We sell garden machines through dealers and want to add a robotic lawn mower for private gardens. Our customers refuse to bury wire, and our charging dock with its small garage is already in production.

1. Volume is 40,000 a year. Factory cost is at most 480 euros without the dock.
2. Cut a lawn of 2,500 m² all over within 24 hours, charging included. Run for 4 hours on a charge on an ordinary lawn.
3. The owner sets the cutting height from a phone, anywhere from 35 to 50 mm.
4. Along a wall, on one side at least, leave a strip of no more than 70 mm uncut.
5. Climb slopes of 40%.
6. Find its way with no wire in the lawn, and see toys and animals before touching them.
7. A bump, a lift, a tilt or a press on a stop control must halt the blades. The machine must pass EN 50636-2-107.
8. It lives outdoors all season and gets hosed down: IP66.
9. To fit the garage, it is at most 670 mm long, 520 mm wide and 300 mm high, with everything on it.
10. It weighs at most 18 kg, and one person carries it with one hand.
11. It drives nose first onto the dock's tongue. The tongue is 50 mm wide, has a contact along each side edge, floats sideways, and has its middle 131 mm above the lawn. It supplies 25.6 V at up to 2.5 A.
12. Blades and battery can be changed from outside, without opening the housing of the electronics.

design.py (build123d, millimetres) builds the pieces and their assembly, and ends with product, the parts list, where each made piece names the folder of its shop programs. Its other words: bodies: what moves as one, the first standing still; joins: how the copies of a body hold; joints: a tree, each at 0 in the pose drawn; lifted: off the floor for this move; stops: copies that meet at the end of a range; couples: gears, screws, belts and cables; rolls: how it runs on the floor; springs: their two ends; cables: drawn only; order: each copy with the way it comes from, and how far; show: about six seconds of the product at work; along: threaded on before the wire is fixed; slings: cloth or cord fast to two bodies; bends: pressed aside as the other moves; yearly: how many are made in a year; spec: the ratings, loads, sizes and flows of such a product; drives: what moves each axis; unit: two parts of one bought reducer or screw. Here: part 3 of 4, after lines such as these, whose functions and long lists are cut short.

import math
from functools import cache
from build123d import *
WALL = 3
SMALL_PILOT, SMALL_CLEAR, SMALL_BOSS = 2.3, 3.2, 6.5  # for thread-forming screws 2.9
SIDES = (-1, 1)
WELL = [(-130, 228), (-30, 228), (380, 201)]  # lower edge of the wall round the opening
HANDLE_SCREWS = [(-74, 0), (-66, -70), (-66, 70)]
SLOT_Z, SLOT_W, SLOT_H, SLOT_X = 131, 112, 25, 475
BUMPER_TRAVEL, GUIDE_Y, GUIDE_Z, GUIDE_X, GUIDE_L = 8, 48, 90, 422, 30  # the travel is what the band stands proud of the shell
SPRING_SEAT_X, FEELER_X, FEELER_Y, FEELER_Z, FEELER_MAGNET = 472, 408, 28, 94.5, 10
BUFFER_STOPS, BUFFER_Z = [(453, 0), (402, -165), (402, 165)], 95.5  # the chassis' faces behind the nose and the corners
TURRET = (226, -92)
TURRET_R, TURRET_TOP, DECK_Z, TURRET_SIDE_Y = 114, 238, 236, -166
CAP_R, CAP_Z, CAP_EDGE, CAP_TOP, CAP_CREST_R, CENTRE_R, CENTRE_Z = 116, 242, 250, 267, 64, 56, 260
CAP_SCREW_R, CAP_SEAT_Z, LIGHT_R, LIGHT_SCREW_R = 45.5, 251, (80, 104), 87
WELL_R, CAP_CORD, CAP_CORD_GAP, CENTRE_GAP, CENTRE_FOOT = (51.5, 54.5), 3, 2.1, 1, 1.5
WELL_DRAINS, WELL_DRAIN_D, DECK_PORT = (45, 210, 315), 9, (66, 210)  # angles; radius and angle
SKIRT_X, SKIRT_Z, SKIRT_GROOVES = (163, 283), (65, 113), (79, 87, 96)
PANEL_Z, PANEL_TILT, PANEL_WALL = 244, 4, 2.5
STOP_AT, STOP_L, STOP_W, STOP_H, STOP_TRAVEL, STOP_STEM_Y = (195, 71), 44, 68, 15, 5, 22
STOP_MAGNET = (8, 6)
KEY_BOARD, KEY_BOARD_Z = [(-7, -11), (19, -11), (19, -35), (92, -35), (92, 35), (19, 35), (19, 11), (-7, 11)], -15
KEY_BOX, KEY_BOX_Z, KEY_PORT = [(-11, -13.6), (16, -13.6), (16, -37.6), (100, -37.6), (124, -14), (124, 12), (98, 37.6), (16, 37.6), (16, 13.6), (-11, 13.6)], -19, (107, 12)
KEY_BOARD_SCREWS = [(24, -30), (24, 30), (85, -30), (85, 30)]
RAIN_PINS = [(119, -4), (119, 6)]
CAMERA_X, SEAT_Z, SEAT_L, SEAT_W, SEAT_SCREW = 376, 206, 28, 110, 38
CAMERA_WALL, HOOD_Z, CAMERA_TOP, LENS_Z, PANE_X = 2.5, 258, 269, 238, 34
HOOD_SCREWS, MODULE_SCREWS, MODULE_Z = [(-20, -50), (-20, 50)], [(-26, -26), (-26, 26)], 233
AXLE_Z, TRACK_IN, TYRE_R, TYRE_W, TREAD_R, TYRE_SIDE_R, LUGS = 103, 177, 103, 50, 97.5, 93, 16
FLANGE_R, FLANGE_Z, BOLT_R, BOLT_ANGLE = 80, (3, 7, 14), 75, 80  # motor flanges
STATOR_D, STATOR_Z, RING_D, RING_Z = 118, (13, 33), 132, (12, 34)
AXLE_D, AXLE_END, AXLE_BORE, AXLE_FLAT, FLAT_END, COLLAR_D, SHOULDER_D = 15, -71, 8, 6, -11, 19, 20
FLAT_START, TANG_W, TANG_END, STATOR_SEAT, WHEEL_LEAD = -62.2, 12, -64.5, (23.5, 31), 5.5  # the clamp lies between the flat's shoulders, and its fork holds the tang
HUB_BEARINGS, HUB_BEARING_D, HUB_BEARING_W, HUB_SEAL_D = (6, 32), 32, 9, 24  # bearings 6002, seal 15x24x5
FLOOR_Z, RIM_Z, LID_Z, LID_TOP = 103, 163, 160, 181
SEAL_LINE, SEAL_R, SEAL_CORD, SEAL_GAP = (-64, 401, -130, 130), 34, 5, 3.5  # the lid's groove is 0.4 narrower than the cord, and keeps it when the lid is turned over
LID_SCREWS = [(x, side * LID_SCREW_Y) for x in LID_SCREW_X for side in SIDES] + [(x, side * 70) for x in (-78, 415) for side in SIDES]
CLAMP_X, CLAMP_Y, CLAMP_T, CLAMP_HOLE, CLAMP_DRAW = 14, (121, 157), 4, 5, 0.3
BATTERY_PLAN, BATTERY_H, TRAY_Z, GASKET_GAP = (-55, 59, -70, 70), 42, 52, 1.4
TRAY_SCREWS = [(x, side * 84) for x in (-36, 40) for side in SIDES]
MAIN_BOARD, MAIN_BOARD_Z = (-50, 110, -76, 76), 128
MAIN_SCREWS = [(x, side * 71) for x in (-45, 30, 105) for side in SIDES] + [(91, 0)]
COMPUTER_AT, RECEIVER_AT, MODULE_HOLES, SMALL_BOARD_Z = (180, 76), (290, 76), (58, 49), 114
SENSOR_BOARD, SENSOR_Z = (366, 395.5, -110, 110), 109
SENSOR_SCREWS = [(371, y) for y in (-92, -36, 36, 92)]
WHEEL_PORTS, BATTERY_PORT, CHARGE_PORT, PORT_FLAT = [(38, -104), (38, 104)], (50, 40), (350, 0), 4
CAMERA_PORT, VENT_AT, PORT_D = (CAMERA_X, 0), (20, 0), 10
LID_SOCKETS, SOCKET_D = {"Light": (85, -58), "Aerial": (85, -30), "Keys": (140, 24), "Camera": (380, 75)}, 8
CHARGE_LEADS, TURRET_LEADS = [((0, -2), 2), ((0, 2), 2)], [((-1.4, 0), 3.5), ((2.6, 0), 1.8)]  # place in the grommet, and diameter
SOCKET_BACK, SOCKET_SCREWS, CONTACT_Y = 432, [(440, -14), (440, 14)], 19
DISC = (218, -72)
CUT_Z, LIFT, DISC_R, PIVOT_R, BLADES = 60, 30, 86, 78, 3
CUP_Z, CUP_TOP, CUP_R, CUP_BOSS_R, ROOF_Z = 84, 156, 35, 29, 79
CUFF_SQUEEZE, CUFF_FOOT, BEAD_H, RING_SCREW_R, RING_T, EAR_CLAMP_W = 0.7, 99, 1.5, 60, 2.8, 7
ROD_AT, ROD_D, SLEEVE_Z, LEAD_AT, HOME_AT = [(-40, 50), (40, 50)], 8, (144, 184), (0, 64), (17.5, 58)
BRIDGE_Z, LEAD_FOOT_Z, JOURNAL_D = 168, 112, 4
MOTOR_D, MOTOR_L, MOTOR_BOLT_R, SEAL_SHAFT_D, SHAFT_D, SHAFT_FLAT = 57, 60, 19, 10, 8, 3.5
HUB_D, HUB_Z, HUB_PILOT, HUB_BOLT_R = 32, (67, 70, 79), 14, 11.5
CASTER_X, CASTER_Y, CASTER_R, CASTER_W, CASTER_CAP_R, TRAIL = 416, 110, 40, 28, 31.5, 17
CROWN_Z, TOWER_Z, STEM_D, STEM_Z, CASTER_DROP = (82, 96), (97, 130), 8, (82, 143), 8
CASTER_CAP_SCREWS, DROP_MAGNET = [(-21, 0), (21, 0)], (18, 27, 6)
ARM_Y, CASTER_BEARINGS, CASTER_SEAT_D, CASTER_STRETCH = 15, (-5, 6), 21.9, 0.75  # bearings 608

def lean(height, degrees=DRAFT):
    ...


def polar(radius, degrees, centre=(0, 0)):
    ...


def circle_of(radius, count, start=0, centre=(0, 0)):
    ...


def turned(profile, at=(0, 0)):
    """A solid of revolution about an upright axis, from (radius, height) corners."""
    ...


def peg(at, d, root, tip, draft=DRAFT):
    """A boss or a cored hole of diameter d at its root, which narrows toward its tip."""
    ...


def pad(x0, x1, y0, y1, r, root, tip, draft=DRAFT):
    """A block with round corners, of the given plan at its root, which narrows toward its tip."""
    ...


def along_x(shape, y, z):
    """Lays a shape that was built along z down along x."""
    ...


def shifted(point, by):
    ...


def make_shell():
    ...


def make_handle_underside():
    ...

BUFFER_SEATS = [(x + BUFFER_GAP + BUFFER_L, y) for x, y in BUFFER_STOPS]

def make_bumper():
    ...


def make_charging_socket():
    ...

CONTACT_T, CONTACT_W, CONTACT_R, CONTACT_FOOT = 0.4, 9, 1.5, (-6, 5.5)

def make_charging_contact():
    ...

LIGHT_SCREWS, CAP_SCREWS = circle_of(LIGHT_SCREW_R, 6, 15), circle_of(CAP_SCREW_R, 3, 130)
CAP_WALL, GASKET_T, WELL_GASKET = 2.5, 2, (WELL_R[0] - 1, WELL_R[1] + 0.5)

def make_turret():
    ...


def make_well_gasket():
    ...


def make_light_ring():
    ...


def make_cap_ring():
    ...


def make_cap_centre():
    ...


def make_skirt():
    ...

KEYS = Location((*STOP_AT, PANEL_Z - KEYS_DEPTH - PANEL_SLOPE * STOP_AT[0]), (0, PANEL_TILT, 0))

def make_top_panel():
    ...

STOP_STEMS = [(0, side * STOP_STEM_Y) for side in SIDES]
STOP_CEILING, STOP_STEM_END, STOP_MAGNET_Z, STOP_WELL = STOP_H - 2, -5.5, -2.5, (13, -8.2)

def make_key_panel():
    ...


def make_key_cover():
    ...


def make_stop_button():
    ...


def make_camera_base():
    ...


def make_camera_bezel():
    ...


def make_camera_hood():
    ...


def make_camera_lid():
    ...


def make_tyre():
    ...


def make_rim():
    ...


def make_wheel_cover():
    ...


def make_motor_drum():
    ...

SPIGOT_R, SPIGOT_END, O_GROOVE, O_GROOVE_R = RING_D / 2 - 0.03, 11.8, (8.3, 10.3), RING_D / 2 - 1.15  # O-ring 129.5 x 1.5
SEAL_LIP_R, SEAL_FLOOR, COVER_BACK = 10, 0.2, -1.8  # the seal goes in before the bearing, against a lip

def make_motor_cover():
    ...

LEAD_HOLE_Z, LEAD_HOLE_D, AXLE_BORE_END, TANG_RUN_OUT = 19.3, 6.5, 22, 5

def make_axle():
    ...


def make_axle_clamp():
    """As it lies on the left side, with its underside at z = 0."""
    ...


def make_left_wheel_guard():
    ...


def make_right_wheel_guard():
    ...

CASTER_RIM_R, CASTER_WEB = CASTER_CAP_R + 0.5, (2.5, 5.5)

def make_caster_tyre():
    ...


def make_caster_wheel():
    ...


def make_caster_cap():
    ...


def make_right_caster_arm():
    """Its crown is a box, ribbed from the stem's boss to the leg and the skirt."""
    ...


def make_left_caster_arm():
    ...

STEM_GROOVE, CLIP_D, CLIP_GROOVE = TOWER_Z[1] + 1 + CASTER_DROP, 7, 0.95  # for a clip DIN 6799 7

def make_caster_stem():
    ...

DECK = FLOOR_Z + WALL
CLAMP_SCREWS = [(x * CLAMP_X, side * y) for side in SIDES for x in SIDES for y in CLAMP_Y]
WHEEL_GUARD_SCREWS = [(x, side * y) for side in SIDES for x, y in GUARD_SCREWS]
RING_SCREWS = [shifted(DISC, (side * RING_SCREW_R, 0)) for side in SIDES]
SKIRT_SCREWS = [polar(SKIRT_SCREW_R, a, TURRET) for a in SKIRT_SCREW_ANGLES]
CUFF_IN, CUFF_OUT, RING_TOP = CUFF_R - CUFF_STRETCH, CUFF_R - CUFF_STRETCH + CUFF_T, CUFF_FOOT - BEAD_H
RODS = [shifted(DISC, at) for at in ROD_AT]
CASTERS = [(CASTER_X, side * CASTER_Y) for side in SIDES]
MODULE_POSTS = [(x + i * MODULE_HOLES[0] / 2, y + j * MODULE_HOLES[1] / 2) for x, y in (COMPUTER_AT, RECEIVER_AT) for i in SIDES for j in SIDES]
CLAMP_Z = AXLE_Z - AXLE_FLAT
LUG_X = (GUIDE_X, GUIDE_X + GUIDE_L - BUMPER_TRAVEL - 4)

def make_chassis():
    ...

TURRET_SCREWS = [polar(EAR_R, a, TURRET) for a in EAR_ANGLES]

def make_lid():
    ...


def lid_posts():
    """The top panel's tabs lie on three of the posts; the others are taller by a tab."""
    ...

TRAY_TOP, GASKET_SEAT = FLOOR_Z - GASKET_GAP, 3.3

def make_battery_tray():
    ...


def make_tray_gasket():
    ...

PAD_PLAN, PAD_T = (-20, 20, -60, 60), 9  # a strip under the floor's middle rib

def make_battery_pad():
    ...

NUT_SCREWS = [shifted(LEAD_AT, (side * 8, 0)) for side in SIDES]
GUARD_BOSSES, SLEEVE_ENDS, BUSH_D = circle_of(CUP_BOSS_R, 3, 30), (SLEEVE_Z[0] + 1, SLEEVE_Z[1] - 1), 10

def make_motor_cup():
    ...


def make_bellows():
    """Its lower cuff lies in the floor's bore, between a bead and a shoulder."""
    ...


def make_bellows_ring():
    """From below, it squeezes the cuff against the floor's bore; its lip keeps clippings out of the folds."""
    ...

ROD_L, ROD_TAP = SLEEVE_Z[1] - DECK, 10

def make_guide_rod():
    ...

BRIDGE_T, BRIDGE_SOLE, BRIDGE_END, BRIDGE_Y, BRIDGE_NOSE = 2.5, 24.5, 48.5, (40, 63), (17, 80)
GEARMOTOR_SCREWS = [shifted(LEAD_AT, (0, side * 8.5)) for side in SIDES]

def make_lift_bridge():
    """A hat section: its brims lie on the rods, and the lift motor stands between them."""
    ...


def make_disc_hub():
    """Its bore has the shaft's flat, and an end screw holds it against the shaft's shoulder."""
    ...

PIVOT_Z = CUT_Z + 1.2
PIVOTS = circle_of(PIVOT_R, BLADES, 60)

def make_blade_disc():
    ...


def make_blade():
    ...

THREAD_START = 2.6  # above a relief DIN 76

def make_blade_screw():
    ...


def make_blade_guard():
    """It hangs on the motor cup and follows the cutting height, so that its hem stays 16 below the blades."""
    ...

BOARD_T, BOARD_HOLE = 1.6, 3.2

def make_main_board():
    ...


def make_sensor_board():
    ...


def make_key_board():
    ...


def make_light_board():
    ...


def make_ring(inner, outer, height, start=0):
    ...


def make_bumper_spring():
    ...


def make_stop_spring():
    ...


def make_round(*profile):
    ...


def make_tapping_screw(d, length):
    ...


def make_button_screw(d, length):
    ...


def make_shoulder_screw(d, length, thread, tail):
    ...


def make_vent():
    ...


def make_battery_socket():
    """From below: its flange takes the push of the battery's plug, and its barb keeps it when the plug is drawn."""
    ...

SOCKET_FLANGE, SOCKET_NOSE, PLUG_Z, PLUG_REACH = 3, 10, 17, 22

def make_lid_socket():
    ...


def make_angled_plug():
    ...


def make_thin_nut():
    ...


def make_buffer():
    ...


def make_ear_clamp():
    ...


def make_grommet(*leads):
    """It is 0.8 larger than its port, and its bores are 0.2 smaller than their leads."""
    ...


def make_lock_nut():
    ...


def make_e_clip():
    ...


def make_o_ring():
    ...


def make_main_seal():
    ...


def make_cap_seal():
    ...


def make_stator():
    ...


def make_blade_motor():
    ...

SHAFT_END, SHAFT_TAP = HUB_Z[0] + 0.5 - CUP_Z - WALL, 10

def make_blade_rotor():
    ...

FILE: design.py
def make_gearmotor():
    """Its nose is the thrust bearing for the lead screw's shoulder."""
    with BuildPart() as motor:
        add(turned([(0, 6), (2.05, 6), (2.05, -2.95), (4.2, -2.95), (4.2, 0), (12.5, 0), (12.5, 21), (12.2, 21), (12.2, 46), (11, 46), (11, 52), (0, 52)]))
        add([peg((0, side * 8.5), 3, 0, 6, 0) for side in SIDES], mode=Mode.SUBTRACT)
    return motor.part


def make_lead_screw():
    """Its journal stands in a step bearing in the chassis."""
    foot, r = LEAD_FOOT_Z - BRIDGE_Z - BRIDGE_T, JOURNAL_D / 2
    return make_round((0, foot - 5), (r - 0.5, foot - 5), (r, foot - 4.5), (r, foot), (3.2, foot), (4, foot + 0.8), (4, -3), (2, -3), (2, 6), (0, 6))


def make_lead_nut():
    with BuildPart() as nut:
        add(turned([(4.05, -11.5), (5.1, -11.5), (5.1, 0), (11, 0), (11, 3.5), (4.05, 3.5)]))
        add([peg((side * 8, 0), SMALL_CLEAR, 0, 3.5, 0) for side in SIDES], mode=Mode.SUBTRACT)
    return nut.part


def make_block(plan, height, r=2):
    with BuildPart() as block:
        add(pad(*plan, r, 0, height, 0))
    return block.part


def make_module(length, can, tall):
    with BuildPart() as module:
        add([pad(-length / 2, length / 2, -28, 28, 3, 0, BOARD_T, 0), pad(-can / 2, can / 2, -can / 2, can / 2, 1, BOARD_T, tall, 0), pad(-length / 2, 8 - length / 2, -10, 10, 0, BOARD_T, 7, 0)])
        with Locations((0, 0, BOARD_T)), GridLocations(*MODULE_HOLES, 2, 2):
            Hole(BOARD_HOLE / 2, BOARD_T)
    return module.part

def make_camera_module():
    with BuildPart() as module:
        add([pad(-32, 14, -34, 34, 3, MODULE_Z, MODULE_Z + BOARD_T, 0), pad(-18, 6, -16, 16, 1, MODULE_Z, MODULE_Z + 11, 0), pad(12, 17, -14, 14, 1, LENS_Z - 12, LENS_Z + 12, 0)])
        add(along_x(turned([(0, 16), (6, 16), (6, 26), (7.5, 26), (7.5, 29.5), (4, 31), (0, 31.5)]), 0, LENS_Z))
        with Locations([(x, y, MODULE_Z + BOARD_T) for x, y in MODULE_SCREWS]):
            Hole(BOARD_HOLE / 2, BOARD_T)
    return module.part


def make_keypad():
    with BuildPart() as film:
        add(pad(28, 110, -40, 40, 9, 0, 0.6, 0))
        add([pad(32, 52, -35, 35, 5, 0.6, 1.2, 20), pad(88, 106, -4, 22, 7, 0.6, 1.8, 30), *(pad(61, 75, y - 7, y + 7, 4, 0.6, 1.8, 30) for y in (-19, 2, 23))])
    return film.part


def make_touch_foil():
    r = lambda z: TURRET_R - WALL + lean(TURRET_TOP - z, 0.55)
    with BuildPart() as foil:
        add(turned([(r(120), 120), (r(215), 215), (r(215) - 0.4, 215), (r(120) - 0.4, 120)]))
        add(pad(-58, 58, -130, -40, 0, 100, 230, 0), mode=Mode.INTERSECT)
    return foil.part


# ---------------------------------------------------------------- places


def down(at, z):
    """Upright; for a screw, driven from above."""
    return Location((at[0], at[1], z))


def up(at, z):
    """Upside down; for a screw, driven from below."""
    return Location((at[0], at[1], z), (180, 0, 0))


ORIGIN = (0, 0)
WHEELS = [Location((0, 0, 0), (0, 0, turn)) * Location((0, -TRACK_IN, AXLE_Z), (90, 0, 0)) for turn in (0, 180)]
CASTER_AXLES = [Location((x - TRAIL, y, CASTER_R), (90 * side, 0, 0)) for (x, y), side in zip(CASTERS, SIDES)]
GUIDES = [Location((0, side * GUIDE_Y, GUIDE_Z), (0, 90, 0)) for side in SIDES]
CONTACTS = [Location((SOCKET_BACK + 2, side * CONTACT_Y, SLOT_Z), (0, 90, 0)) * Location((0, 0, 0), (0, 0, 90 * side)) for side in SIDES]
AT_TURRET, AT_DISC, AT_CAMERA = down(TURRET, 0), down(DISC, 0), down((CAMERA_X, 0), 0)
BRIDGE_TOP, LIGHT_Z, WASHER_T = BRIDGE_Z + BRIDGE_T, DECK_Z + 7, 0.8
TURRET_PORT, PLUG_TURNS = polar(*DECK_PORT, TURRET), {"Light": 180, "Aerial": 180, "Keys": 0, "Camera": -90}
LID_PLUGS = {use: Location((*at, LID_TOP), (0, 0, PLUG_TURNS[use])) for use, at in LID_SOCKETS.items()}

if __name__ == "__main__":
    screw, long_screw, wheel_screw, small_screw = (make_tapping_screw(*size) for size in ((4.2, 16), (4.2, 19), (4.2, 25), (2.9, 9.5)))
    m4, m3 = make_button_screw(4, 10), make_button_screw(3, 8)
    magnet, stop_magnet, feeler_magnet = (make_round((0, 0), (d / 2, 0), (d / 2, h), (0, h)) for d, h in ((6, 3), STOP_MAGNET, (FEELER_MAGNET, FEELER_MAGNET)))
    grommet, lid_socket, angled_plug = make_grommet((ORIGIN, 4)), make_lid_socket(), make_angled_plug()
    bush = make_round((4.02, -9), (5, -9), (5, 0), (7.5, 0), (7.5, 1), (4.02, 1))
    hub_inner, hub_outer = make_ring(AXLE_D, 20.4, HUB_BEARING_W), make_ring(20.4, HUB_BEARING_D, HUB_BEARING_W)
    caster_inner, caster_outer, sleeve = make_ring(8, 12.5, 7), make_ring(12.5, 22, 7), make_ring(8.1, 12, 4)
    stator, magnet_ring = make_stator(), make_ring(STATOR_D + 1.2, RING_D - 0.06, RING_Z[1] - RING_Z[0], RING_Z[0])
    hub_seal, o_ring, spacer, ring_magnet = make_ring(AXLE_D, HUB_SEAL_D, 5), make_o_ring(), make_ring(8.1, 12, 1.95), make_ring(*DROP_MAGNET)
    caster_axle, guide_pin, lock_nut, e_clip = make_shoulder_screw(8, 20, 6, 12), make_shoulder_screw(6, GUIDE_L, 5, 7), make_lock_nut(), make_e_clip()
    guide_insert, blade_insert, washer = make_ring(5, 6, 8, -8), make_ring(4, 5, 6, -6), make_ring(4.3, 9, WASHER_T)
    bumper_spring, stop_spring, rain_pin = make_bumper_spring(), make_stop_spring(), make_round((0, 0), (1.5, 0), (1.5, 8), (0, 8))
    lead_bush, mouth_bush = make_ring(WHEEL_LEAD, LEAD_HOLE_D + 0.15, 5, 4.5), make_ring(WHEEL_LEAD - 0.2, AXLE_BORE + 0.4, 5, AXLE_END)
    assembly = Compound(children=[
        Location() * make_chassis(),  # Chassis-1
        Location() * make_lid(),  # Chassis lid-1
        down(ORIGIN, RIM_Z + SEAL_GAP / 2) * make_main_seal(),  # Main seal-1
        *[up(at, LID_Z - WALL) * screw for at in LID_SCREWS],  # Lid screw
        *[down(at, DECK) * make_grommet((ORIGIN, WHEEL_LEAD)) for at in WHEEL_PORTS],  # Wheel grommet
        down(CHARGE_PORT, DECK) * make_grommet(*CHARGE_LEADS),  # Charge grommet-1
        LID_PLUGS["Aerial"] * lid_socket,  # Aerial socket-1
        LID_PLUGS["Aerial"] * angled_plug,  # Aerial plug-1
        *[LID_PLUGS[use] * lid_socket for use in ("Light", "Keys", "Camera")],  # Lid socket
        *[LID_PLUGS[use] * angled_plug for use in ("Light", "Keys", "Camera")],  # Lid plug
        *[up(at, LID_TOP - WALL) * make_thin_nut() for at in LID_SOCKETS.values()],  # Socket nut
        down(BATTERY_PORT, DECK) * make_battery_socket(),  # Battery socket-1
        down(VENT_AT, LID_TOP) * make_vent(),  # Vent-1
        Location() * make_battery_tray(),  # Battery tray-1
        down(ORIGIN, FLOOR_Z - (GASKET_T + GASKET_GAP) / 2) * make_tray_gasket(),  # Tray gasket-1
        down(ORIGIN, TRAY_Z + WALL) * make_block(BATTERY_PLAN, BATTERY_H, 6),  # Battery-1
        down(ORIGIN, FLOOR_Z - PAD_T) * make_battery_pad(),  # Battery pad-1
        *[up(at, TRAY_TOP - WALL) * screw for at in TRAY_SCREWS],  # Tray screw
        down(ORIGIN, MAIN_BOARD_Z) * make_main_board(),  # Main board-1
        down(ORIGIN, SENSOR_Z) * make_sensor_board(),  # Sensor board-1
        down(COMPUTER_AT, SMALL_BOARD_Z) * make_module(85, 38, 16),  # Computer module-1
        down(RECEIVER_AT, SMALL_BOARD_Z) * make_module(66, 22, 4.5),  # RTK receiver-1
        *[down(at, MAIN_BOARD_Z + BOARD_T) * small_screw for at in MAIN_SCREWS],  # Board screw
        *[down(at, SENSOR_Z + BOARD_T) * small_screw for at in SENSOR_SCREWS],  # Board screw
        *[down(at, SMALL_BOARD_Z + BOARD_T) * small_screw for at in MODULE_POSTS],  # Board screw

        *[place * make_axle() for place in WHEELS],  # Axle
        *[place * Location((0, 0, LEAD_HOLE_Z), (90, 0, 0)) * lead_bush for place in WHEELS],  # Lead bush
        *[place * mouth_bush for place in WHEELS],  # Axle grommet
        *[place * stator for place in WHEELS],  # Wheel stator
        *[place * magnet_ring for place in WHEELS],  # Wheel rotor
        *[place * make_motor_drum() for place in WHEELS],  # Motor drum
        *[place * make_motor_cover() for place in WHEELS],  # Motor cover
        *[place * down(ORIGIN, z) * hub_inner for place in WHEELS for z in HUB_BEARINGS],  # Hub bearing inner
        *[place * down(ORIGIN, z) * hub_outer for place in WHEELS for z in HUB_BEARINGS],  # Hub bearing outer
        *[place * down(ORIGIN, SEAL_FLOOR) * hub_seal for place in WHEELS],  # Hub seal
        *[place * down(ORIGIN, sum(O_GROOVE) / 2) * o_ring for place in WHEELS],  # Motor O-ring
        *[place * up(at, FLANGE_Z[0]) * m4 for place in WHEELS for at in circle_of(BOLT_R, 5, BOLT_ANGLE + 36)],  # Motor screw with thread lock
        *[place * make_rim() for place in WHEELS],  # Rim
        *[place * make_tyre() for place in WHEELS],  # Tyre
        *[place * make_wheel_cover() for place in WHEELS],  # Wheel cover
        *[place * up(at, FLANGE_Z[0]) * wheel_screw for place in WHEELS for at in circle_of(BOLT_R, 5, BOLT_ANGLE)],  # Wheel screw
        *[Location((0, 0, CLAMP_Z - CLAMP_T), (0, 0, turn)) * make_axle_clamp() for turn in (180, 0)],  # Axle clamp
        *[up(at, CLAMP_Z - CLAMP_T) * screw for at in CLAMP_SCREWS],  # Clamp screw
        Location() * make_right_wheel_guard(),  # Right wheel guard-1
        Location() * make_left_wheel_guard(),  # Left wheel guard-1
        *[up(at, FLOOR_Z - WALL) * screw for at in WHEEL_GUARD_SCREWS],  # Wheel guard screw

        *[place * bush for at in CASTERS for place in (up(at, TOWER_Z[0]), down(at, TOWER_Z[1]))],  # Caster bush
        down(CASTERS[0], 0) * make_right_caster_arm(),  # Right caster arm-1
        down(CASTERS[1], 0) * make_left_caster_arm(),  # Left caster arm-1
        *[down(at, 0) * make_caster_stem() for at in CASTERS],  # Caster stem
        *[down(at, STEM_GROOVE) * e_clip for at in CASTERS],  # Stem clip
        *[down(at, CROWN_Z[1]) * ring_magnet for at in CASTERS],  # Lift magnet
        *[place * make_caster_wheel() for place in CASTER_AXLES],  # Caster wheel
        *[place * make_caster_tyre() for place in CASTER_AXLES],  # Caster tyre
        *[place * make_caster_cap() for place in CASTER_AXLES],  # Caster cap
        *[place * down(at, CASTER_WEB[1]) * small_screw for place in CASTER_AXLES for at in CASTER_CAP_SCREWS],  # Caster cap screw
        *[place * down(ORIGIN, z) * caster_inner for place in CASTER_AXLES for z in CASTER_BEARINGS],  # Caster bearing inner
        *[place * down(ORIGIN, z) * caster_outer for place in CASTER_AXLES for z in CASTER_BEARINGS],  # Caster bearing outer
        *[place * down(ORIGIN, CASTER_BEARINGS[1] + 7) * spacer for place in CASTER_AXLES],  # Caster spacer
        *[place * down(ORIGIN, CASTER_BEARINGS[0] + 7) * sleeve for place in CASTER_AXLES],  # Caster sleeve
        *[place * up(ORIGIN, CASTER_BEARINGS[0]) * caster_axle for place in CASTER_AXLES],  # Caster axle
        *[place * down(ORIGIN, ARM_Y + 3.87) * lock_nut for place in CASTER_AXLES],  # Caster nut

        Location() * make_bumper(),  # Bumper-1
        *[place * up(ORIGIN, GUIDE_X + GUIDE_L) * guide_insert for place in GUIDES],  # Bumper insert
        *[place * up(ORIGIN, GUIDE_X) * guide_pin for place in GUIDES],  # Bumper guide pin
        *[place * down(ORIGIN, LUG_X[1] + 4) * bumper_spring for place in GUIDES],  # Bumper spring
        *[Location((FEELER_X, side * FEELER_Y, FEELER_Z), (0, 90, 0)) * feeler_magnet for side in SIDES],  # Bumper magnet
        *[Location((x, y, BUFFER_Z), (0, 90, 0)) * make_buffer() for x, y in BUFFER_SEATS],  # Bumper buffer
        Location() * make_charging_socket(),  # Charging socket-1
        *[up(at, FLOOR_Z) * screw for at in SOCKET_SCREWS],  # Socket screw
        *[place * make_charging_contact() for place in CONTACTS],  # Charging contact
        *[place * down(ORIGIN, CONTACT_T) * small_screw for place in CONTACTS],  # Contact screw

        *[down(at, DECK) * make_guide_rod() for at in RODS],  # Guide rod
        *[up(at, FLOOR_Z) * washer for at in RODS],  # Sealing washer
        *[up(at, FLOOR_Z - WASHER_T) * m4 for at in RODS],  # Rod screw with thread lock
        *[down(at, SLEEVE_Z[1] + BRIDGE_T) * m4 for at in RODS],  # Rod screw with thread lock
        down(DISC, BRIDGE_Z) * make_lift_bridge(),  # Lift bridge-1
        AT_DISC * down(LEAD_AT, BRIDGE_TOP) * make_gearmotor(),  # Lift motor-1
        AT_DISC * down(LEAD_AT, BRIDGE_TOP) * make_lead_screw(),  # Lead screw-1
        AT_DISC * down(LEAD_AT, CUP_TOP) * make_lead_nut(),  # Lead nut-1
        *[AT_DISC * up(at, BRIDGE_Z) * m3 for at in GEARMOTOR_SCREWS],  # Lift motor screw with thread lock
        *[AT_DISC * down(at, CUP_TOP + 3.5) * small_screw for at in NUT_SCREWS],  # Nut screw
        AT_DISC * down(HOME_AT, CUP_TOP - 1.5) * magnet,  # Home magnet-1
        AT_DISC * down(HOME_AT, BRIDGE_Z - 3.5) * make_block((-7, 7, -4, 4), 3.5, 1),  # Home switch-1
        AT_DISC * make_motor_cup(),  # Motor cup-1
        *[place * bush for at in RODS for place in (up(at, SLEEVE_ENDS[0]), down(at, SLEEVE_ENDS[1]))],  # Lift bush
        AT_DISC * make_bellows(),  # Bellows-1
        Location((*DISC, CUP_TOP - WALL - EAR_CLAMP_W), (0, 0, 180)) * make_ear_clamp(),  # Bellows clamp-1
        AT_DISC * make_bellows_ring(),  # Bellows ring-1
        *[up(at, RING_TOP - RING_T) * screw for at in RING_SCREWS],  # Ring screw
        down(DISC, CUP_Z + WALL) * make_blade_motor(),  # Blade motor-1
        down(DISC, CUP_Z + WALL) * make_blade_rotor(),  # Blade motor rotor-1
        down(DISC, CUP_Z - 4) * make_ring(SEAL_SHAFT_D, 22, 5),  # Shaft seal-1
        *[AT_DISC * up(at, CUP_Z) * washer for at in circle_of(MOTOR_BOLT_R, 3, 90)],  # Sealing washer
        *[AT_DISC * up(at, CUP_Z - WASHER_T) * m4 for at in circle_of(MOTOR_BOLT_R, 3, 90)],  # Blade motor screw with thread lock
        AT_DISC * make_disc_hub(),  # Disc hub-1
        up(DISC, HUB_Z[0]) * make_ring(4.3, 12, 1),  # Hub washer-1
        up(DISC, HUB_Z[0] - 1) * m4,  # Hub screw with thread lock-1
        AT_DISC * make_blade_disc(),  # Blade disc-1
        *[AT_DISC * up(at, HUB_Z[0]) * m4 for at in circle_of(HUB_BOLT_R, 4, 45)],  # Disc screw with thread lock
        *[AT_DISC * up(at, PIVOT_Z) * blade_insert for at in PIVOTS],  # Blade insert
        *[AT_DISC * Location((x, y, CUT_Z), (0, 0, math.degrees(math.atan2(y, x)))) * make_blade() for x, y in PIVOTS],  # Blade
        *[AT_DISC * down(at, CUT_Z) * make_blade_screw() for at in PIVOTS],  # Blade screw
        AT_DISC * make_blade_guard(),  # Blade guard-1
        *[AT_DISC * up(at, ROOF_Z) * blade_insert for at in GUARD_BOSSES],  # Guard insert
        *[AT_DISC * up(at, ROOF_Z - WALL) * make_button_screw(4, 8) for at in GUARD_BOSSES],  # Guard screw with thread lock

        AT_TURRET * make_turret(),  # Turret-1
        *[down(at, LID_TOP + WALL) * screw for at in TURRET_SCREWS],  # Turret screw
        AT_TURRET * make_touch_foil(),  # Touch foil-1
        down(TURRET_PORT, DECK_Z) * make_grommet(*TURRET_LEADS),  # Turret grommet-1
        down(TURRET, DECK_Z) * make_round((0, 0), (38, 0), (38, 7), (32, 16), (0, 18)),  # GNSS antenna-1
        down(TURRET, LIGHT_Z) * make_light_board(),  # Light board-1
        *[AT_TURRET * down(at, LIGHT_Z + BOARD_T) * small_screw for at in LIGHT_SCREWS],  # Light board screw
        AT_TURRET * make_light_ring(),  # Light ring-1
        down(TURRET, CAP_Z + CAP_CORD / 2) * make_cap_seal(),  # Cap seal-1
        down(TURRET, CAP_SEAT_Z - GASKET_T) * make_well_gasket(),  # Well gasket-1
        AT_TURRET * make_cap_ring(),  # Cap ring-1
        *[AT_TURRET * down(at, CAP_SEAT_Z + CAP_WALL) * screw for at in CAP_SCREWS],  # Cap screw
        AT_TURRET * make_cap_centre(),  # Cap centre-1
        AT_TURRET * make_skirt(),  # Skirt-1
        *[up(at, SKIRT_Z[0]) * screw for at in SKIRT_SCREWS],  # Skirt screw

        Location() * make_shell(),  # Shell-1
        *[up((x, y), z - WALL) * long_screw for x, y, z in lid_posts()],  # Shell screw
        Location() * make_handle_underside(),  # Handle underside-1
        *[up(at, WELL[0][1] - 2.8) * screw for at in HANDLE_SCREWS],  # Handle screw
        Location() * make_top_panel(),  # Top panel-1
        KEYS * make_key_panel(),  # Key panel-1
        KEYS * make_keypad(),  # Keypad-1
        *[KEYS * down(at, -7) * rain_pin for at in RAIN_PINS],  # Rain electrode
        KEYS * down(ORIGIN, KEY_BOARD_Z) * make_key_board(),  # Key board-1
        *[KEYS * up(at, KEY_BOARD_Z) * small_screw for at in KEY_BOARD_SCREWS],  # Key board screw
        KEYS * make_key_cover(),  # Key cover-1
        KEYS * down(KEY_PORT, KEY_BOX_Z) * grommet,  # Grommet-1
        KEYS * make_stop_button(),  # Stop button-1
        KEYS * down(ORIGIN, STOP_MAGNET_Z) * stop_magnet,  # Stop magnet-1
        *[KEYS * down(at, 0) * stop_spring for at in STOP_STEMS],  # Stop spring
        *[KEYS * up(at, STOP_STEM_END) * washer for at in STOP_STEMS],  # Stop washer
        *[KEYS * up(at, STOP_STEM_END - WASHER_T) * small_screw for at in STOP_STEMS],  # Stop screw

        AT_CAMERA * make_camera_base(),  # Camera base-1
        down(CAMERA_PORT, SEAT_Z + CAMERA_WALL) * grommet,  # Grommet-2
        AT_CAMERA * make_camera_bezel(),  # Camera bezel-1
        AT_CAMERA * Location((PANE_X - 1.5, 0, LENS_Z), (0, 90, 0)) * make_block((-10, 10, -29, 29), 1.5),  # Camera window-1
        AT_CAMERA * make_camera_module(),  # Camera module-1
        *[AT_CAMERA * down(at, MODULE_Z + BOARD_T) * small_screw for at in MODULE_SCREWS],  # Module screw
        AT_CAMERA * make_camera_hood(),  # Camera hood-1
        *[AT_CAMERA * down(at, HOOD_Z) * screw for at in HOOD_SCREWS],  # Hood screw
        AT_CAMERA * make_camera_lid(),  # Camera lid-1
        *[AT_CAMERA * up((0, side * SEAT_SCREW), SEAT_Z - 2.5) * screw for side in SIDES],  # Camera screw
    ])


# ---------------------------------------------------------------- product

GREY, DARK, BLACK, ORANGE = "#58585b plastic", "#3a3c40 plastic", "#1c1c1e plastic", "#f2500f plastic"
UPWARD, DOWNWARD, FORWARD, BACKWARD = [0, 0, 1], [0, 0, -1], [1, 0, 0], [-1, 0, 0]
KEYS_UP = [math.sin(math.radians(PANEL_TILT)), 0, math.cos(math.radians(PANEL_TILT))]
KEYS_DOWN = [-v for v in KEYS_UP]
HANDS = ("right", "left")
HUB_MOTOR = "frameless outer-rotor BLDC hub motor 118x20, 21.6 V 35 W, 2 N m/A, 3.3 ohm, with Hall sensors"
BLADE_MOTOR = "BLDC motor 57x60, 21.6 V 90 W 2800 rpm, two 6000 bearings, with Hall sensors and thermistor"
LIFT_MOTOR = "DC gear motor 25x52, 24 V 3 W, 75:1, with encoder, thrust bearing, a lead screw Tr8x2 as its shaft, and brass nut"


def made(name, material, finish, **more):
    return {name: {"folder": name.lower().replace(" ", "_"), "material": material, "finish": finish, **more}}


def bought(name, what, finish=None, material=None, grams=None, **more):
    return {name: {"bought": what, **{k: v for k, v in dict(finish=finish, material=material, grams=grams).items() if v}, **more}}


def thread(d, pitch, start, end, male=False):
    return {"male": male, "d": d, "pitch": pitch, "from": list(start), "to": list(end)}


def copies(name, count, first=1):
    return [f"{name}-{k}" for k in range(first, first + count)]


def of_side(k, *names):
    """The copies that belong to the right (1) or left (2) side; a pair (name, count) where a side has several."""
    return [copy for name in names for copy in (copies(name[0], name[1], (k - 1) * name[1] + 1) if isinstance(name, tuple) else [f"{name}-{k}"])]


def put(names, way=None, travel=40, **more):
    return {"put": [names] if isinstance(names, str) else names, **({"from": way, "travel": travel} if way else {}), **more}


def keys_point(x, y, z):
    return list((KEYS * Location((x, y, z))).position)


def lead(d, finish, *route, first=None, last=None):
    """A cable along points. A pair of points is a straight run through a grommet; a point that rides on a moving body begins with that body's name."""
    runs = [run if len(run) == 2 else [run] for run in route]
    owners = [p[0] if isinstance(p[0], str) else "frame" for run in runs for p in run]
    spots = [Vector(*p[-3:]) for run in runs for p in run]
    legs = [(b - a).normalized() for a, b in zip(spots, spots[1:])]
    free = [Vector(first or legs[0]), *((a + b).normalized() for a, b in zip(legs, legs[1:])), Vector(last or legs[-1])]
    held = [(Vector(run[1]) - Vector(run[0])).normalized() if len(run) == 2 else None for run in runs for _ in run]
    return {"d": d, "finish": finish, "through": [[owner, list(p), list(way if fixed is None else fixed)] for owner, p, way, fixed in zip(owners, spots, free, held)]}


def up_through(at):
    return (*at, DECK - 7), (*at, DECK + 6)


def from_plug(use):
    """A cable's way out of its angled plug on the lid."""
    return tuple(tuple((LID_PLUGS[use] * Location((x, 0, PLUG_Z))).position) for x in (PLUG_REACH, PLUG_REACH + 3))


def from_socket(use):
    """A cable's way out of its socket, under the lid."""
    return (*LID_SOCKETS[use], LID_TOP - 9), (*LID_SOCKETS[use], LID_TOP - 12)


def plugged(name):
    """The last two points of a cable that comes down on a plug of the main board."""
    return (*PLUGS[name], MAIN_BOARD_Z + 22), (*PLUGS[name], MAIN_BOARD_Z + BOARD_T)


def sensor_branch(motor):
    """The thin cores of a motor's cable, which leave it above its plug for a plug of their own."""
    (x, y), (u, v) = PLUGS[motor], PLUGS[f"{motor} sensors"]
    return lead(2.5, "black rubber", (x, y, MAIN_BOARD_Z + 28), (u, v, MAIN_BOARD_Z + 14), (u, v, MAIN_BOARD_Z + BOARD_T), last=DOWNWARD)


def wheel_lead(k, side):
    hub = side * (TRACK_IN + LEAD_HOLE_Z)
    x, y = WHEEL_PORTS[k]
    return lead(WHEEL_LEAD, "black rubber", (0, hub, AXLE_Z - 37), (0, hub, AXLE_Z - 16), (0, hub, AXLE_Z - 7), (0, hub - side * 6, AXLE_Z), (0, hub - side * 16, AXLE_Z), ((0, side * 135, AXLE_Z), (0, side * 105, AXLE_Z)),
                (0, side * 97, 98), (3, side * 92, 86), (15, side * 94, 76), (32, side * 101, 81), up_through((x, y)), (x - 6, y - side * 4, 140), (10, side * 88, 162), (-12, side * 72, 162), *plugged(f"{HANDS[k]} wheel"))


def wheel_steps(k, side):
    out, back = [0, side, 0], [0, -side, 0]
    bearing = lambda n: [f"Hub bearing outer-{n}", f"Hub bearing inner-{n}"]
    return [
        {"group": f"cover {k}", "steps": [put(f"Motor cover-{k}"), put(f"Hub seal-{k}", out, 20), put(bearing(2 * k - 1), out, 20), put(f"Motor O-ring-{k}", out, 15)]},
        {"group": f"drum {k}", "steps": [put(f"Motor drum-{k}"), put(bearing(2 * k), back), put(f"Wheel rotor-{k}", back)]},
        {"group": f"rim {k}", "steps": [put(f"Rim-{k}"), put(f"Tyre-{k}", out, 55)]},
        {"group": f"wheel {k}", "steps": [put(f"Axle-{k}"), put(f"Lead bush-{k}", DOWNWARD, 10), put(f"Axle grommet-{k}", back, 10), put(f"Wheel stator-{k}", out), put(f"@cover {k}", back, 95), put(f"@drum {k}", out, 45), put(of_side(k, ("Motor screw with thread lock", 5)), back, 20),
                                          put(f"@rim {k}", out, 50), put(f"Wheel cover-{k}", out), put(of_side(k, ("Wheel screw", 5)), back, 35)]},
    ]


def caster_steps(k, side):
    out, back = [0, side, 0], [0, -side, 0]
    bearing = lambda n: [f"Caster bearing outer-{n}", f"Caster bearing inner-{n}"]
    return [
        {"group": f"roller {k}", "steps": [put(f"Caster wheel-{k}"), put(f"Caster tyre-{k}", out, 35), put(bearing(2 * k - 1), out, 20), put(f"Caster axle-{k}", out, 45), put(f"Caster sleeve-{k}", back, 30), put(bearing(2 * k), back, 25), put(f"Caster spacer-{k}", back, 20)]},
        {"group": f"caster {k}", "steps": [put(CASTER_ARMS[k - 1]), put(f"Caster stem-{k}", UPWARD, 20), put(f"Lift magnet-{k}", UPWARD, 55), put(f"@roller {k}", out, 50), put(f"Caster nut-{k}", back, 20), put(f"Caster cap-{k}", out, 25),
                                           put(of_side(k, ("Caster cap screw", 2)), back, 25)]},
    ]


FLOOR_GROMMETS, BULKHEADS = [*copies("Wheel grommet", 2), "Charge grommet-1"], ["Aerial socket-1", *copies("Lid socket", 3)]
LIGHT_PORT, FOIL_PORT = (shifted(TURRET_PORT, at) for at, _ in TURRET_LEADS)
CASTER_ARMS = ["Right caster arm-1", "Left caster arm-1"]
PLUGS = {"right wheel": (-18, -67), "right wheel sensors": (-33, -67), "left wheel": (-18, 67), "left wheel sensors": (-33, 67), "blade": (56, -67), "blade sensors": (74, -68), "battery": (87, 67), "dock": (18, 54),
         "lift": (102, -46), "turret": (102, -23), "sensors": (102, 0), "keys": (102, 24), "computer": (102, 48)}
SENSOR_PLUG, KEY_PLUG, RAIN_PADS, LIGHT_PLUG = (373, -14), (84, 14), [(86, -3), (86, 1.5)], polar(90, 210)
SOCKET_THREAD = [thread(SOCKET_D, 0.75, (0, 0, 0), (0, 0, -9), True)]
SIDE_NUMBERS = list(zip((1, 2), SIDES, HANDS))

product = {
    "name": "Robotic lawn mower",
    "yearly": 40000,
    "pieces": {
        **made("Chassis", "PP-GF30", BLACK), **made("Chassis lid", "PP-GF30", BLACK), **made("Battery tray", "PP-GF30", BLACK), **made("Blade guard", "PP-GF30", BLACK),
        **made("Tray gasket", "foam", "black foam"), **made("Well gasket", "foam", "black foam"), **made("Battery pad", "foam", "black foam"),
        **made("Shell", "ASA", GREY), **made("Handle underside", "ASA", DARK), **made("Top panel", "ASA", DARK), **made("Key panel", "PC", BLACK), **made("Key cover", "PC", BLACK), **made("Stop button", "ASA", "#e8202c plastic"),
        **made("Bumper", "ASA", ORANGE), **made("Charging socket", "ASA", DARK), **made("Charging contact", "phosphor bronze", "nickel", flexible=True),
        **made("Turret", "ASA", "#e2441a plastic"), **made("Light ring", "PC", "#3a6cff plastic"), **made("Cap ring", "ASA", "#cfd1d4 paint"), **made("Cap centre", "ASA", DARK), **made("Skirt", "ASA", GREY),
        **made("Camera base", "ASA", GREY), **made("Camera hood", "ASA", GREY), **made("Camera lid", "ASA", GREY), **made("Camera bezel", "ASA", GREY),
        **made("Tyre", "rubber EPDM", "#f25c14 rubber"), **made("Rim", "PP-GF30", BLACK), **made("Wheel cover", "ASA", "#131314 plastic"),
        **made("Right wheel guard", "ASA", DARK), **made("Left wheel guard", "ASA", DARK),
        **made("Motor drum", "aluminium A380", "aluminium", threads=[thread(4, 0.7, (x, y, FLANGE_Z[1]), (x, y, FLANGE_Z[2])) for x, y in circle_of(BOLT_R, 5, BOLT_ANGLE + 36)]),
        **made("Motor cover", "aluminium A380", "aluminium"), **made("Axle", "stainless steel 303", "stainless steel"), **made("Axle clamp", "stainless steel 304", "stainless steel"),
        **made("Right caster arm", "PA6-GF30", BLACK), **made("Left caster arm", "PA6-GF30", BLACK), **made("Caster stem", "stainless steel 304", "stainless steel"),
        **made("Caster wheel", "PP-GF30", BLACK), **made("Caster tyre", "rubber EPDM", "#232324 rubber"), **made("Caster cap", "ASA", BLACK),
        **made("Motor cup", "PBT-GF30", BLACK), **made("Bellows", "rubber EPDM", "black rubber"), **made("Bellows ring", "PP-GF30", BLACK), **made("Lift bridge", "galvanised steel DX51D", "zinc steel"),
        **made("Guide rod", "stainless steel 303", "stainless steel", threads=[thread(4, 0.7, (0, 0, 0), (0, 0, ROD_TAP)), thread(4, 0.7, (0, 0, ROD_L), (0, 0, ROD_L - ROD_TAP))]),
        **made("Disc hub", "aluminium 6061-T6", "aluminium"), **made("Blade disc", "PA6-GF30", BLACK), **made("Blade", "stainless steel 420", "stainless steel"),
        # The blade screws and the bumper's guide pins have a nylon locking patch on the thread, which is not drawn
        **made("Blade screw", "stainless steel 304", "stainless steel", threads=[thread(4, 0.7, (0, 0, 8), (0, 0, THREAD_START), True)]),
        **made("Bumper spring", "stainless steel 304", "stainless steel"), **made("Stop spring", "stainless steel 304", "stainless steel"),
        # The boards get a conformal coat against damp, which their steps leave out
        **made("Main board", "FR4", "green"), **made("Sensor board", "FR4", "green"), **made("Key board", "FR4", "green"), **made("Light board", "FR4", "green"),

        **{f"{use} screw": {"bought": "TAPPING 4.2x16", "finish": "stainless steel"} for use in ("Lid", "Tray", "Clamp", "Wheel guard", "Socket", "Ring", "Turret", "Cap", "Skirt", "Handle", "Hood", "Camera")},
        **{f"{use} screw": {"bought": "TAPPING 2.9x9.5", "finish": "stainless steel"} for use in ("Board", "Contact", "Nut", "Light board", "Key board", "Stop", "Module", "Caster cap")},
        **{f"{use} screw with thread lock": {"bought": "ISO7380 M4x10", "finish": "stainless steel"} for use in ("Motor", "Rod", "Blade motor", "Hub", "Disc")},
        **bought("Home magnet", "MAGNET 6x3"), **bought("Stop magnet", "MAGNET 8x6"), **bought("Bumper magnet", "MAGNET 10x10"), **bought("Sealing washer", "NYLON M4"),
        **bought("Shell screw", "TAPPING 4.2x19", "stainless steel"), **bought("Wheel screw", "TAPPING 4.2x25", "stainless steel"), **bought("Lift motor screw with thread lock", "ISO7380 M3x8"),
        **bought("Guard screw with thread lock", "ISO7380 M4x8", "stainless steel"), **bought("Hub washer", "large washer ISO 7093 4.3x12x1, stainless", "stainless steel", "stainless steel 304", 0.8),
        **bought("Caster nut", "ISO7040 M6", "stainless steel"), **bought("Stem clip", "DIN6799 7", "stainless steel"), **bought("Stop washer", "ISO7089 M4"),
        **bought("Bumper insert", "INSERT M5x8"), **bought("Blade insert", "INSERT M4x6"), **bought("Guard insert", "INSERT M4x6"), **bought("Rain electrode", "ISO2338 3x8", "stainless steel"), **bought("Motor O-ring", "ORING 129.5x1.5"),

        # All eight bearings are the sealed kind, 2RS; they are listed by size alone
        **bought("Hub bearing inner", "BEARING 6002"), **bought("Hub bearing outer", "BEARING 6002"), **bought("Caster bearing inner", "BEARING 608"), **bought("Caster bearing outer", "BEARING 608"),
        **bought("Caster axle", "shoulder screw 8x20 M6, stainless", "stainless steel", "stainless steel 304", 15, threads=[thread(6, 1, (0, 0, -20), (0, 0, -32), True)]),
        **bought("Bumper guide pin", "shoulder screw 6x30 M5, stainless", "stainless steel", "stainless steel 304", 10, threads=[thread(5, 0.8, (0, 0, -GUIDE_L), (0, 0, -GUIDE_L - 7), True)]),
        **bought("Caster spacer", "spacer ring 8x12x2, stainless", "stainless steel", "stainless steel 304", 1), **bought("Caster sleeve", "spacer ring 8x12x4, stainless", "stainless steel", "stainless steel 304", 2),
        **{name: spec for use in ("Caster", "Lift") for name, spec in bought(f"{use} bush", "flanged plain bush 8x10x10", "#c9bd6b plastic", "acetal (POM)", 0.5).items()},
        **bought("Bumper buffer", "push-in rubber buffer 12x12, 70 Shore A", "black rubber", "rubber EPDM", 1.7), **bought("Bellows clamp", "stepless ear clamp 90x7, stainless", "stainless steel", "stainless steel 304", 10),
        **bought("Lift magnet", "NdFeB ring magnet 27x18x6", "nickel", "steel", 14),
        **bought("Hub seal", "double-lip shaft seal 15x24x5 NBR", "black rubber", "rubber NBR", 3), **bought("Shaft seal", "lip shaft seal 10x22x5 NBR", "black rubber", "rubber NBR", 3),
        **bought("Main seal", "silicone sponge cord 5 mm, joined to a ring", "white silicone", "foam", 15), **bought("Cap seal", "silicone sponge cord 3 mm, joined to a ring", "white silicone", "foam", 3),
        **bought("Grommet", "sealing grommet 10 mm for a cable of 4, EPDM", "black rubber", "rubber EPDM", 0.8), **bought("Wheel grommet", "sealing grommet 10 mm for a cable of 5.5, EPDM", "black rubber", "rubber EPDM", 0.7),
        **bought("Charge grommet", "sealing grommet 10 mm for two leads of 2, EPDM", "black rubber", "rubber EPDM", 0.8), **bought("Turret grommet", "sealing grommet 10 mm for cables of 3.5 and 1.8, EPDM", "black rubber", "rubber EPDM", 0.8),
        **bought("Battery socket", "blind-mate socket, three poles 15 A, keyed, snap-in, with lead", "black plastic", "PA6", 1.5),
        **bought("Lid socket", "sealed panel socket, eight poles, thread M8x0.75, IP67, with lead", "nickel", "brass C360", 6, threads=SOCKET_THREAD), **bought("Lid plug", "angled push-pull plug, eight poles, IP67, moulded on its lead", "black plastic", "PA6", 4),
        **bought("Aerial socket", "sealed coaxial panel socket, thread M8x0.75, IP67, with lead", "nickel", "brass C360", 6, threads=SOCKET_THREAD), **bought("Aerial plug", "angled push-pull coaxial plug, IP67, moulded on its lead", "black plastic", "PA6", 4),
        **bought("Socket nut", "ISO4035 M8x0.75", "stainless steel"),
        **bought("Lead bush", "cable bush 5.5x5, silicone", "black silicone", "silicone", 0.06), **bought("Axle grommet", "cable grommet 5.5x8, silicone", "black silicone", "silicone", 0.18),
        **bought("Vent", "membrane breather vent 10 mm with its sealing ring, snap-in", "black plastic", "PA6", 2),
        **bought("Wheel stator", HUB_MOTOR, "copper", "steel", 1400), **bought("Wheel rotor", HUB_MOTOR, "steel", "steel", 420),
        **bought("Blade motor", BLADE_MOTOR, "black paint", "steel", 540, threads=[thread(4, 0.7, (x, y, 0), (x, y, 9)) for x, y in circle_of(MOTOR_BOLT_R, 3, 90)]),
        **bought("Blade motor rotor", BLADE_MOTOR, "steel", "steel", 220, threads=[thread(4, 0.7, (0, 0, SHAFT_END), (0, 0, SHAFT_END + SHAFT_TAP))]),
        **bought("Lift motor", LIFT_MOTOR, "steel", "steel", 95, threads=[thread(3, 0.5, (0, side * 8.5, 0), (0, side * 8.5, 6)) for side in SIDES]),
        **bought("Lead screw", LIFT_MOTOR, "stainless steel", "stainless steel 304", 20), **bought("Lead nut", LIFT_MOTOR, "brass", "brass C360", 12),
        **bought("Home switch", "Hall home switch 5 V, potted, with lead", "black plastic", "PA6", 1),
        **bought("Battery", "lithium-ion battery 21.6 V 12 Ah, 6S4P 18650, with protection board, thermistor and blind-mate plug", "#2455a4 plastic", "ABS", 1350),
        **bought("Computer module", "computer module 5 V 4 W with Wi-Fi, Bluetooth, 4G and heat sink", "green", "FR4", 85), **bought("RTK receiver", "RTK GNSS receiver board 5 V 0.6 W with correction radio", "green", "FR4", 25),
        **bought("GNSS antenna", "multi-band GNSS antenna 76x18 with ground plate", "white plastic", "ABS", 120), **bought("Touch foil", "capacitive sensor foil, self-adhesive", "copper", "PET", 6),
        **bought("Keypad", "membrane keypad with four keys and display window, self-adhesive", "#2a2d33 plastic", "PET", 6),
        **bought("Camera module", "fisheye camera module 140 degrees with vision processor, 5 V 2.5 W", "black plastic", "FR4", 70), **bought("Camera window", "tinted cover glass 58x20x1.5", "#10161a plastic", "glass", 4),
    },
    "bodies": {
        "frame": ["Chassis-1"],
        **{f"{hand} wheel": of_side(k, "Wheel rotor", "Motor drum", "Motor cover", ("Hub bearing outer", 2), "Hub seal", "Motor O-ring", ("Motor screw with thread lock", 5), "Rim", "Tyre", "Wheel cover", ("Wheel screw", 5)) for k, _, hand in SIDE_NUMBERS},
        **{f"{hand} caster": [CASTER_ARMS[k - 1], *of_side(k, "Caster stem", "Stem clip", "Lift magnet", ("Caster bearing inner", 2), "Caster spacer", "Caster sleeve", "Caster axle", "Caster nut")] for k, _, hand in SIDE_NUMBERS},
        **{f"{hand} roller": of_side(k, "Caster wheel", "Caster tyre", "Caster cap", ("Caster cap screw", 2), ("Caster bearing outer", 2)) for k, _, hand in SIDE_NUMBERS},
        "carriage": ["Motor cup-1", "Blade motor-1", "Shaft seal-1", "Lead nut-1", "Home magnet-1", *copies("Nut screw", 2), *copies("Sealing washer", 3, 3), *copies("Blade motor screw with thread lock", 3),
                     *copies("Lift bush", 4), "Bellows-1", "Bellows clamp-1", "Blade guard-1", *copies("Guard insert", 3), *copies("Guard screw with thread lock", 3)],
        "lead screw": ["Lead screw-1"],
        "disc": ["Blade motor rotor-1", "Disc hub-1", "Hub washer-1", "Hub screw with thread lock-1", "Blade disc-1", *copies("Disc screw with thread lock", 4), *copies("Blade insert", BLADES), *copies("Blade screw", BLADES)],
        **{f"blade {k}": [f"Blade-{k}"] for k in range(1, BLADES + 1)},
        "bumper": ["Bumper-1", *copies("Bumper insert", 2), *copies("Bumper guide pin", 2), *copies("Bumper magnet", 2), *copies("Bumper buffer", 3)],
        "stop button": ["Stop button-1", "Stop magnet-1", *copies("Stop washer", 2), *copies("Stop screw", 2)],
    },
    # Under "press": the inserts are set with heat; the hub bearings' inner rings are a push fit against the axle's collar; lip seals and bushes are drawn without their oversize
    # Under "glue": pad, well gasket, foil, antenna, keypad and cap centre are on adhesive tape, and peel off; the camera and the key box are bonded shut, and are changed as a whole
    "joins": [
        *([name, "Chassis-1", "press"] for name in FLOOR_GROMMETS), ["Grommet-1", "Key cover-1", "press"], ["Grommet-2", "Camera base-1", "press"], ["Turret grommet-1", "Turret-1", "press"],
        ["Battery socket-1", "Chassis-1", "snap"], ["Vent-1", "Chassis lid-1", "snap"], ["Battery pad-1", "Battery-1", "glue"],
        *([socket.replace("socket", "plug"), socket, "press"] for socket in BULKHEADS),
        *([f"{a}-{k}", f"{b}-{k}", how] for k in (1, 2) for a, b, how in (
            ("Wheel stator", "Axle", "press"), ("Lead bush", "Axle", "press"), ("Axle grommet", "Axle", "press"), ("Wheel rotor", "Motor drum", "glue"), ("Hub seal", "Motor cover", "press"), ("Tyre", "Rim", "press"), ("Axle", "Axle clamp", "clamp"),
            ("Caster tyre", "Caster wheel", "press"), ("Stem clip", "Caster stem", "snap"))),
        *([f"Hub bearing inner-{n}", f"Axle-{(n + 1) // 2}", "press"] for n in (1, 2, 3, 4)),
        *([f"Hub bearing outer-{n}", f"Motor {'cover' if n % 2 else 'drum'}-{(n + 1) // 2}", "press"] for n in (1, 2, 3, 4)),
        *([f"Caster bearing outer-{n}", f"Caster wheel-{(n + 1) // 2}", "press"] for n in (1, 2, 3, 4)),
        *([name, "Chassis-1", "press"] for name in copies("Caster bush", 4)),
        *([f"Caster stem-{k}", CASTER_ARMS[k - 1], "press"] for k in (1, 2)), *([f"Lift magnet-{k}", CASTER_ARMS[k - 1], "glue"] for k in (1, 2)),
        *([name, "Bumper-1", "press"] for name in copies("Bumper insert", 2)), *([name, "Bumper-1", "glue"] for name in copies("Bumper magnet", 2)),
        *([name, "Blade disc-1", "press"] for name in copies("Blade insert", BLADES)), *([name, "Key panel-1", "glue"] for name in copies("Rain electrode", 2)),
        *([name, "Motor cup-1", "press"] for name in copies("Lift bush", 4) + copies("Guard insert", 3)), *([name, "Bumper-1", "press"] for name in copies("Bumper buffer", 3)),
        ["Shaft seal-1", "Motor cup-1", "press"], ["Home magnet-1", "Motor cup-1", "glue"], ["Home switch-1", "Lift bridge-1", "glue"], ["Stop magnet-1", "Stop button-1", "glue"],
        ["Bellows-1", "Chassis-1", "press"], ["Bellows-1", "Motor cup-1", "press"], ["Bellows clamp-1", "Bellows-1", "crimp"],
        ["Light ring-1", "Turret-1", "glue"], ["Well gasket-1", "Cap ring-1", "glue"], ["Key cover-1", "Key panel-1", "glue"],
        ["Touch foil-1", "Turret-1", "glue"], ["GNSS antenna-1", "Turret-1", "glue"], ["Cap centre-1", "Cap ring-1", "glue"], ["Key panel-1", "Top panel-1", "glue"], ["Keypad-1", "Key panel-1", "glue"],
        ["Camera bezel-1", "Camera base-1", "glue"], ["Camera window-1", "Camera bezel-1", "glue"], ["Camera hood-1", "Camera base-1", "glue"], ["Camera lid-1", "Camera hood-1", "glue"],
    ],
    "joints": [
        *({"name": f"{hand} wheel", "type": "hinge", "on": "frame", "moves": f"{hand} wheel", "at": [0, side * TRACK_IN, AXLE_Z], "axis": [0, 1, 0]} for _, side, hand in SIDE_NUMBERS),
        # A caster drops when the nose is lifted, and its ring magnet tells the sensor board
        *({"name": f"{hand} caster", "type": "turn-slide", "on": "frame", "moves": f"{hand} caster", "at": [CASTER_X, side * CASTER_Y, TOWER_Z[0]], "axis": UPWARD, "range": {"slide": [-CASTER_DROP, 0]}, "lifted": True} for _, side, hand in SIDE_NUMBERS),
        *({"name": f"{hand} roller", "type": "hinge", "on": f"{hand} caster", "moves": f"{hand} roller", "at": [CASTER_X - TRAIL, side * CASTER_Y, CASTER_R], "axis": [0, 1, 0]} for _, side, hand in SIDE_NUMBERS),
        {"name": "cutting height", "type": "slide", "on": "frame", "moves": "carriage", "at": [*RODS[0], SLEEVE_Z[0]], "axis": UPWARD, "range": [-LIFT, 0]},
        {"name": "lead screw", "type": "hinge", "on": "frame", "moves": "lead screw", "at": [*shifted(DISC, LEAD_AT), BRIDGE_TOP], "axis": UPWARD},
        {"name": "blade disc", "type": "hinge", "on": "carriage", "moves": "disc", "at": [*DISC, CUP_Z + WALL], "axis": UPWARD},
        *({"name": f"blade {k}", "type": "hinge", "on": "disc", "moves": f"blade {k}", "at": [*shifted(DISC, at), CUT_Z], "axis": UPWARD} for k, at in enumerate(PIVOTS, 1)),
        # The bumper also turns about 1.5 degrees in its slots when it is struck at a corner
        {"name": "bumper", "type": "slide", "on": "frame", "moves": "bumper", "at": [GUIDE_X, GUIDE_Y, GUIDE_Z], "axis": FORWARD, "range": [-BUMPER_TRAVEL, 0]},
        {"name": "stop button", "type": "slide", "on": "frame", "moves": "stop button", "at": keys_point(0, 0, 0), "axis": KEYS_UP, "range": [-STOP_TRAVEL, 0]},
    ],
    "stops": [
        {"joint": "cutting height", "at": 0, "between": ["Lift bush-2", "Lift bridge-1"]}, {"joint": "cutting height", "at": -LIFT, "between": ["Lift bush-1", "Chassis-1"]},
        {"joint": "bumper", "at": 0, "between": ["Bumper guide pin-1", "Chassis-1"]}, {"joint": "bumper", "at": -BUMPER_TRAVEL, "between": ["Bumper-1", "Chassis-1"]},
        {"joint": "stop button", "at": 0, "between": ["Stop washer-1", "Key panel-1"]}, {"joint": "stop button", "at": -STOP_TRAVEL, "between": ["Stop button-1", "Key panel-1"]},
        *({"joint": f"{hand} caster.slide", "at": 0, "between": [CASTER_ARMS[k - 1], f"Caster bush-{2 * k - 1}"]} for k, _, hand in SIDE_NUMBERS),
        *({"joint": f"{hand} caster.slide", "at": -CASTER_DROP, "between": [f"Stem clip-{k}", f"Caster bush-{2 * k}"]} for k, _, hand in SIDE_NUMBERS),
    ],
    "couples": [{"follows": "lead screw", "drive": "cutting height", "ratio": -180, "between": ["Lead screw-1", "Lead nut-1"], "unit": True}],
    "drives": [
        *({"joint": f"{hand} wheel", "by": [f"Wheel stator-{k}", f"Wheel rotor-{k}"], "rated": 4.5, "peak": 8, "speed": 225} for k, _, hand in SIDE_NUMBERS),
        {"joint": "blade disc", "by": ["Blade motor-1", "Blade motor rotor-1"], "rated": 0.3, "peak": 0.6, "speed": 16800},
        {"joint": "cutting height", "by": ["Lift motor-1", "Lead screw-1"], "rated": 60, "peak": 150, "speed": 3},
    ],
    "rolls": {"along": FORWARD, "wheels": [*([f"{hand} wheel", f"Tyre-{k}"] for k, _, hand in SIDE_NUMBERS), *([f"{hand} roller", f"Caster tyre-{k}"] for k, _, hand in SIDE_NUMBERS)]},
    # The bellows folds between the two bodies, and is no stop for the carriage
    "slings": [["Bellows-1", "frame", "carriage"]],
    "bends": [[name, "Chassis-1"] for name in copies("Bumper buffer", 3)],
    "springs": [
        *({"copy": f"Bumper spring-{k}", "from": ["frame", [LUG_X[1] + 4, side * GUIDE_Y, GUIDE_Z]], "to": ["bumper", [SPRING_SEAT_X, side * GUIDE_Y, GUIDE_Z]]} for k, side, _ in SIDE_NUMBERS),
        *({"copy": f"Stop spring-{k}", "from": ["frame", keys_point(0, side * STOP_STEM_Y, 0)], "to": ["stop button", keys_point(0, side * STOP_STEM_Y, STOP_CEILING)]} for k, side, _ in SIDE_NUMBERS),
    ],
    # Rails: VBAT, 21.6 V from the battery through a 15 A fuse and the main switch, 14 A at the peak; +5V, 2 A, from a step-down converter; +3V3, 0.3 A, and +12V for the gates, 25 mA, from regulators.
    # Main switch: a transistor that the power key or the dock turns on and the controller holds on. Switched off, nothing draws on the battery and all bridges are dead.
    # CHG, 25.6 V 2.5 A, comes from the dock through a 4 A fuse, a switch and a diode. The controller reads the dock's voltage and the battery's current, voltage and thermistor,
    # and closes that switch only between 0 and 45 C and until the battery is full. VBAT and CHG each feed the step-down converter through a diode, so the dock starts a mower whose battery has cut out.
    # Wheel motors: a three-phase bridge with a shunt each on the main board, 2.25 A, limited to 4 A at the peak; phases and Hall sensors run in one cable through the axle, and the sensors' steps are counted for the way travelled.
    # When the mower is stopped the bridges short the windings, and when it is off a relay does.
    # Blade motor: the third bridge, 5 A, and 10 A while the disc starts and the wheels stand; it takes about 25 W in mowing, and is slowed when its thermistor reads 90 C. Its cable has a loop in the lid's tower.
    # Lift motor: an H-bridge, limited to 0.16 A; its encoder and the home switch, on +5V, share its plug.
    # Stop button: its magnet, south pole down, works two Hall sensors on the key board. One goes to a window comparator on the main board, which clears a latch that brakes wheels and blade and cuts the lift;
    # a lost or reversed magnet, a dead sensor or a broken core does the same. The controller reads both, and sets the latch again only after a key is pressed. Keys and rain electrodes go to the key board too.
    # Bump and lift Hall sensors: sensor board. A lift by the handle shows as a sudden tilt on the main board's sensor while the wheels lose their load.
    # Lamps and touch foil: light board. Antenna: RTK receiver. Camera and receiver: computer module, on +5V.
    # What lies outside the tub is plugged into the shut lid, on leads long enough to lift panel and shell off.
    # A cable is drawn through its grommet before its contacts go into their plug. In and at the axle it is loose cores, which bend tighter than its sheath could
    "cables": [
        wheel_lead(0, -1), wheel_lead(1, 1), *(sensor_branch(motor) for motor in ("right wheel", "left wheel", "blade")),
        lead(5, "red rubber", ((*BATTERY_PORT, TRAY_Z + WALL + BATTERY_H), (*BATTERY_PORT, DECK + 4)), (54, 52, 120), (64, 78, 121), (74, 96, 138), (83, 85, 160), *plugged("battery")),
        lead(7, "black rubber", ("carriage", *DISC, 147), ("carriage", *DISC, 188), (196, -72, 211), (174, -72, 190), (150, -74, 166), (84, -74, 167), *plugged("blade")),
        lead(3, "grey rubber", (207, -12, 218), (198, -26, 211), (190, -44, 194), (178, -48, 172), (150, -46, 165), (116, -46, 163), *plugged("lift")),
        lead(1.5, "grey rubber", (240, -10, 166), (240, 10, 166), (220, 22, 164), (160, 12, 164), (118, -36, 160), (102, -40, 148), (102, -40, MAIN_BOARD_Z + BOARD_T)),
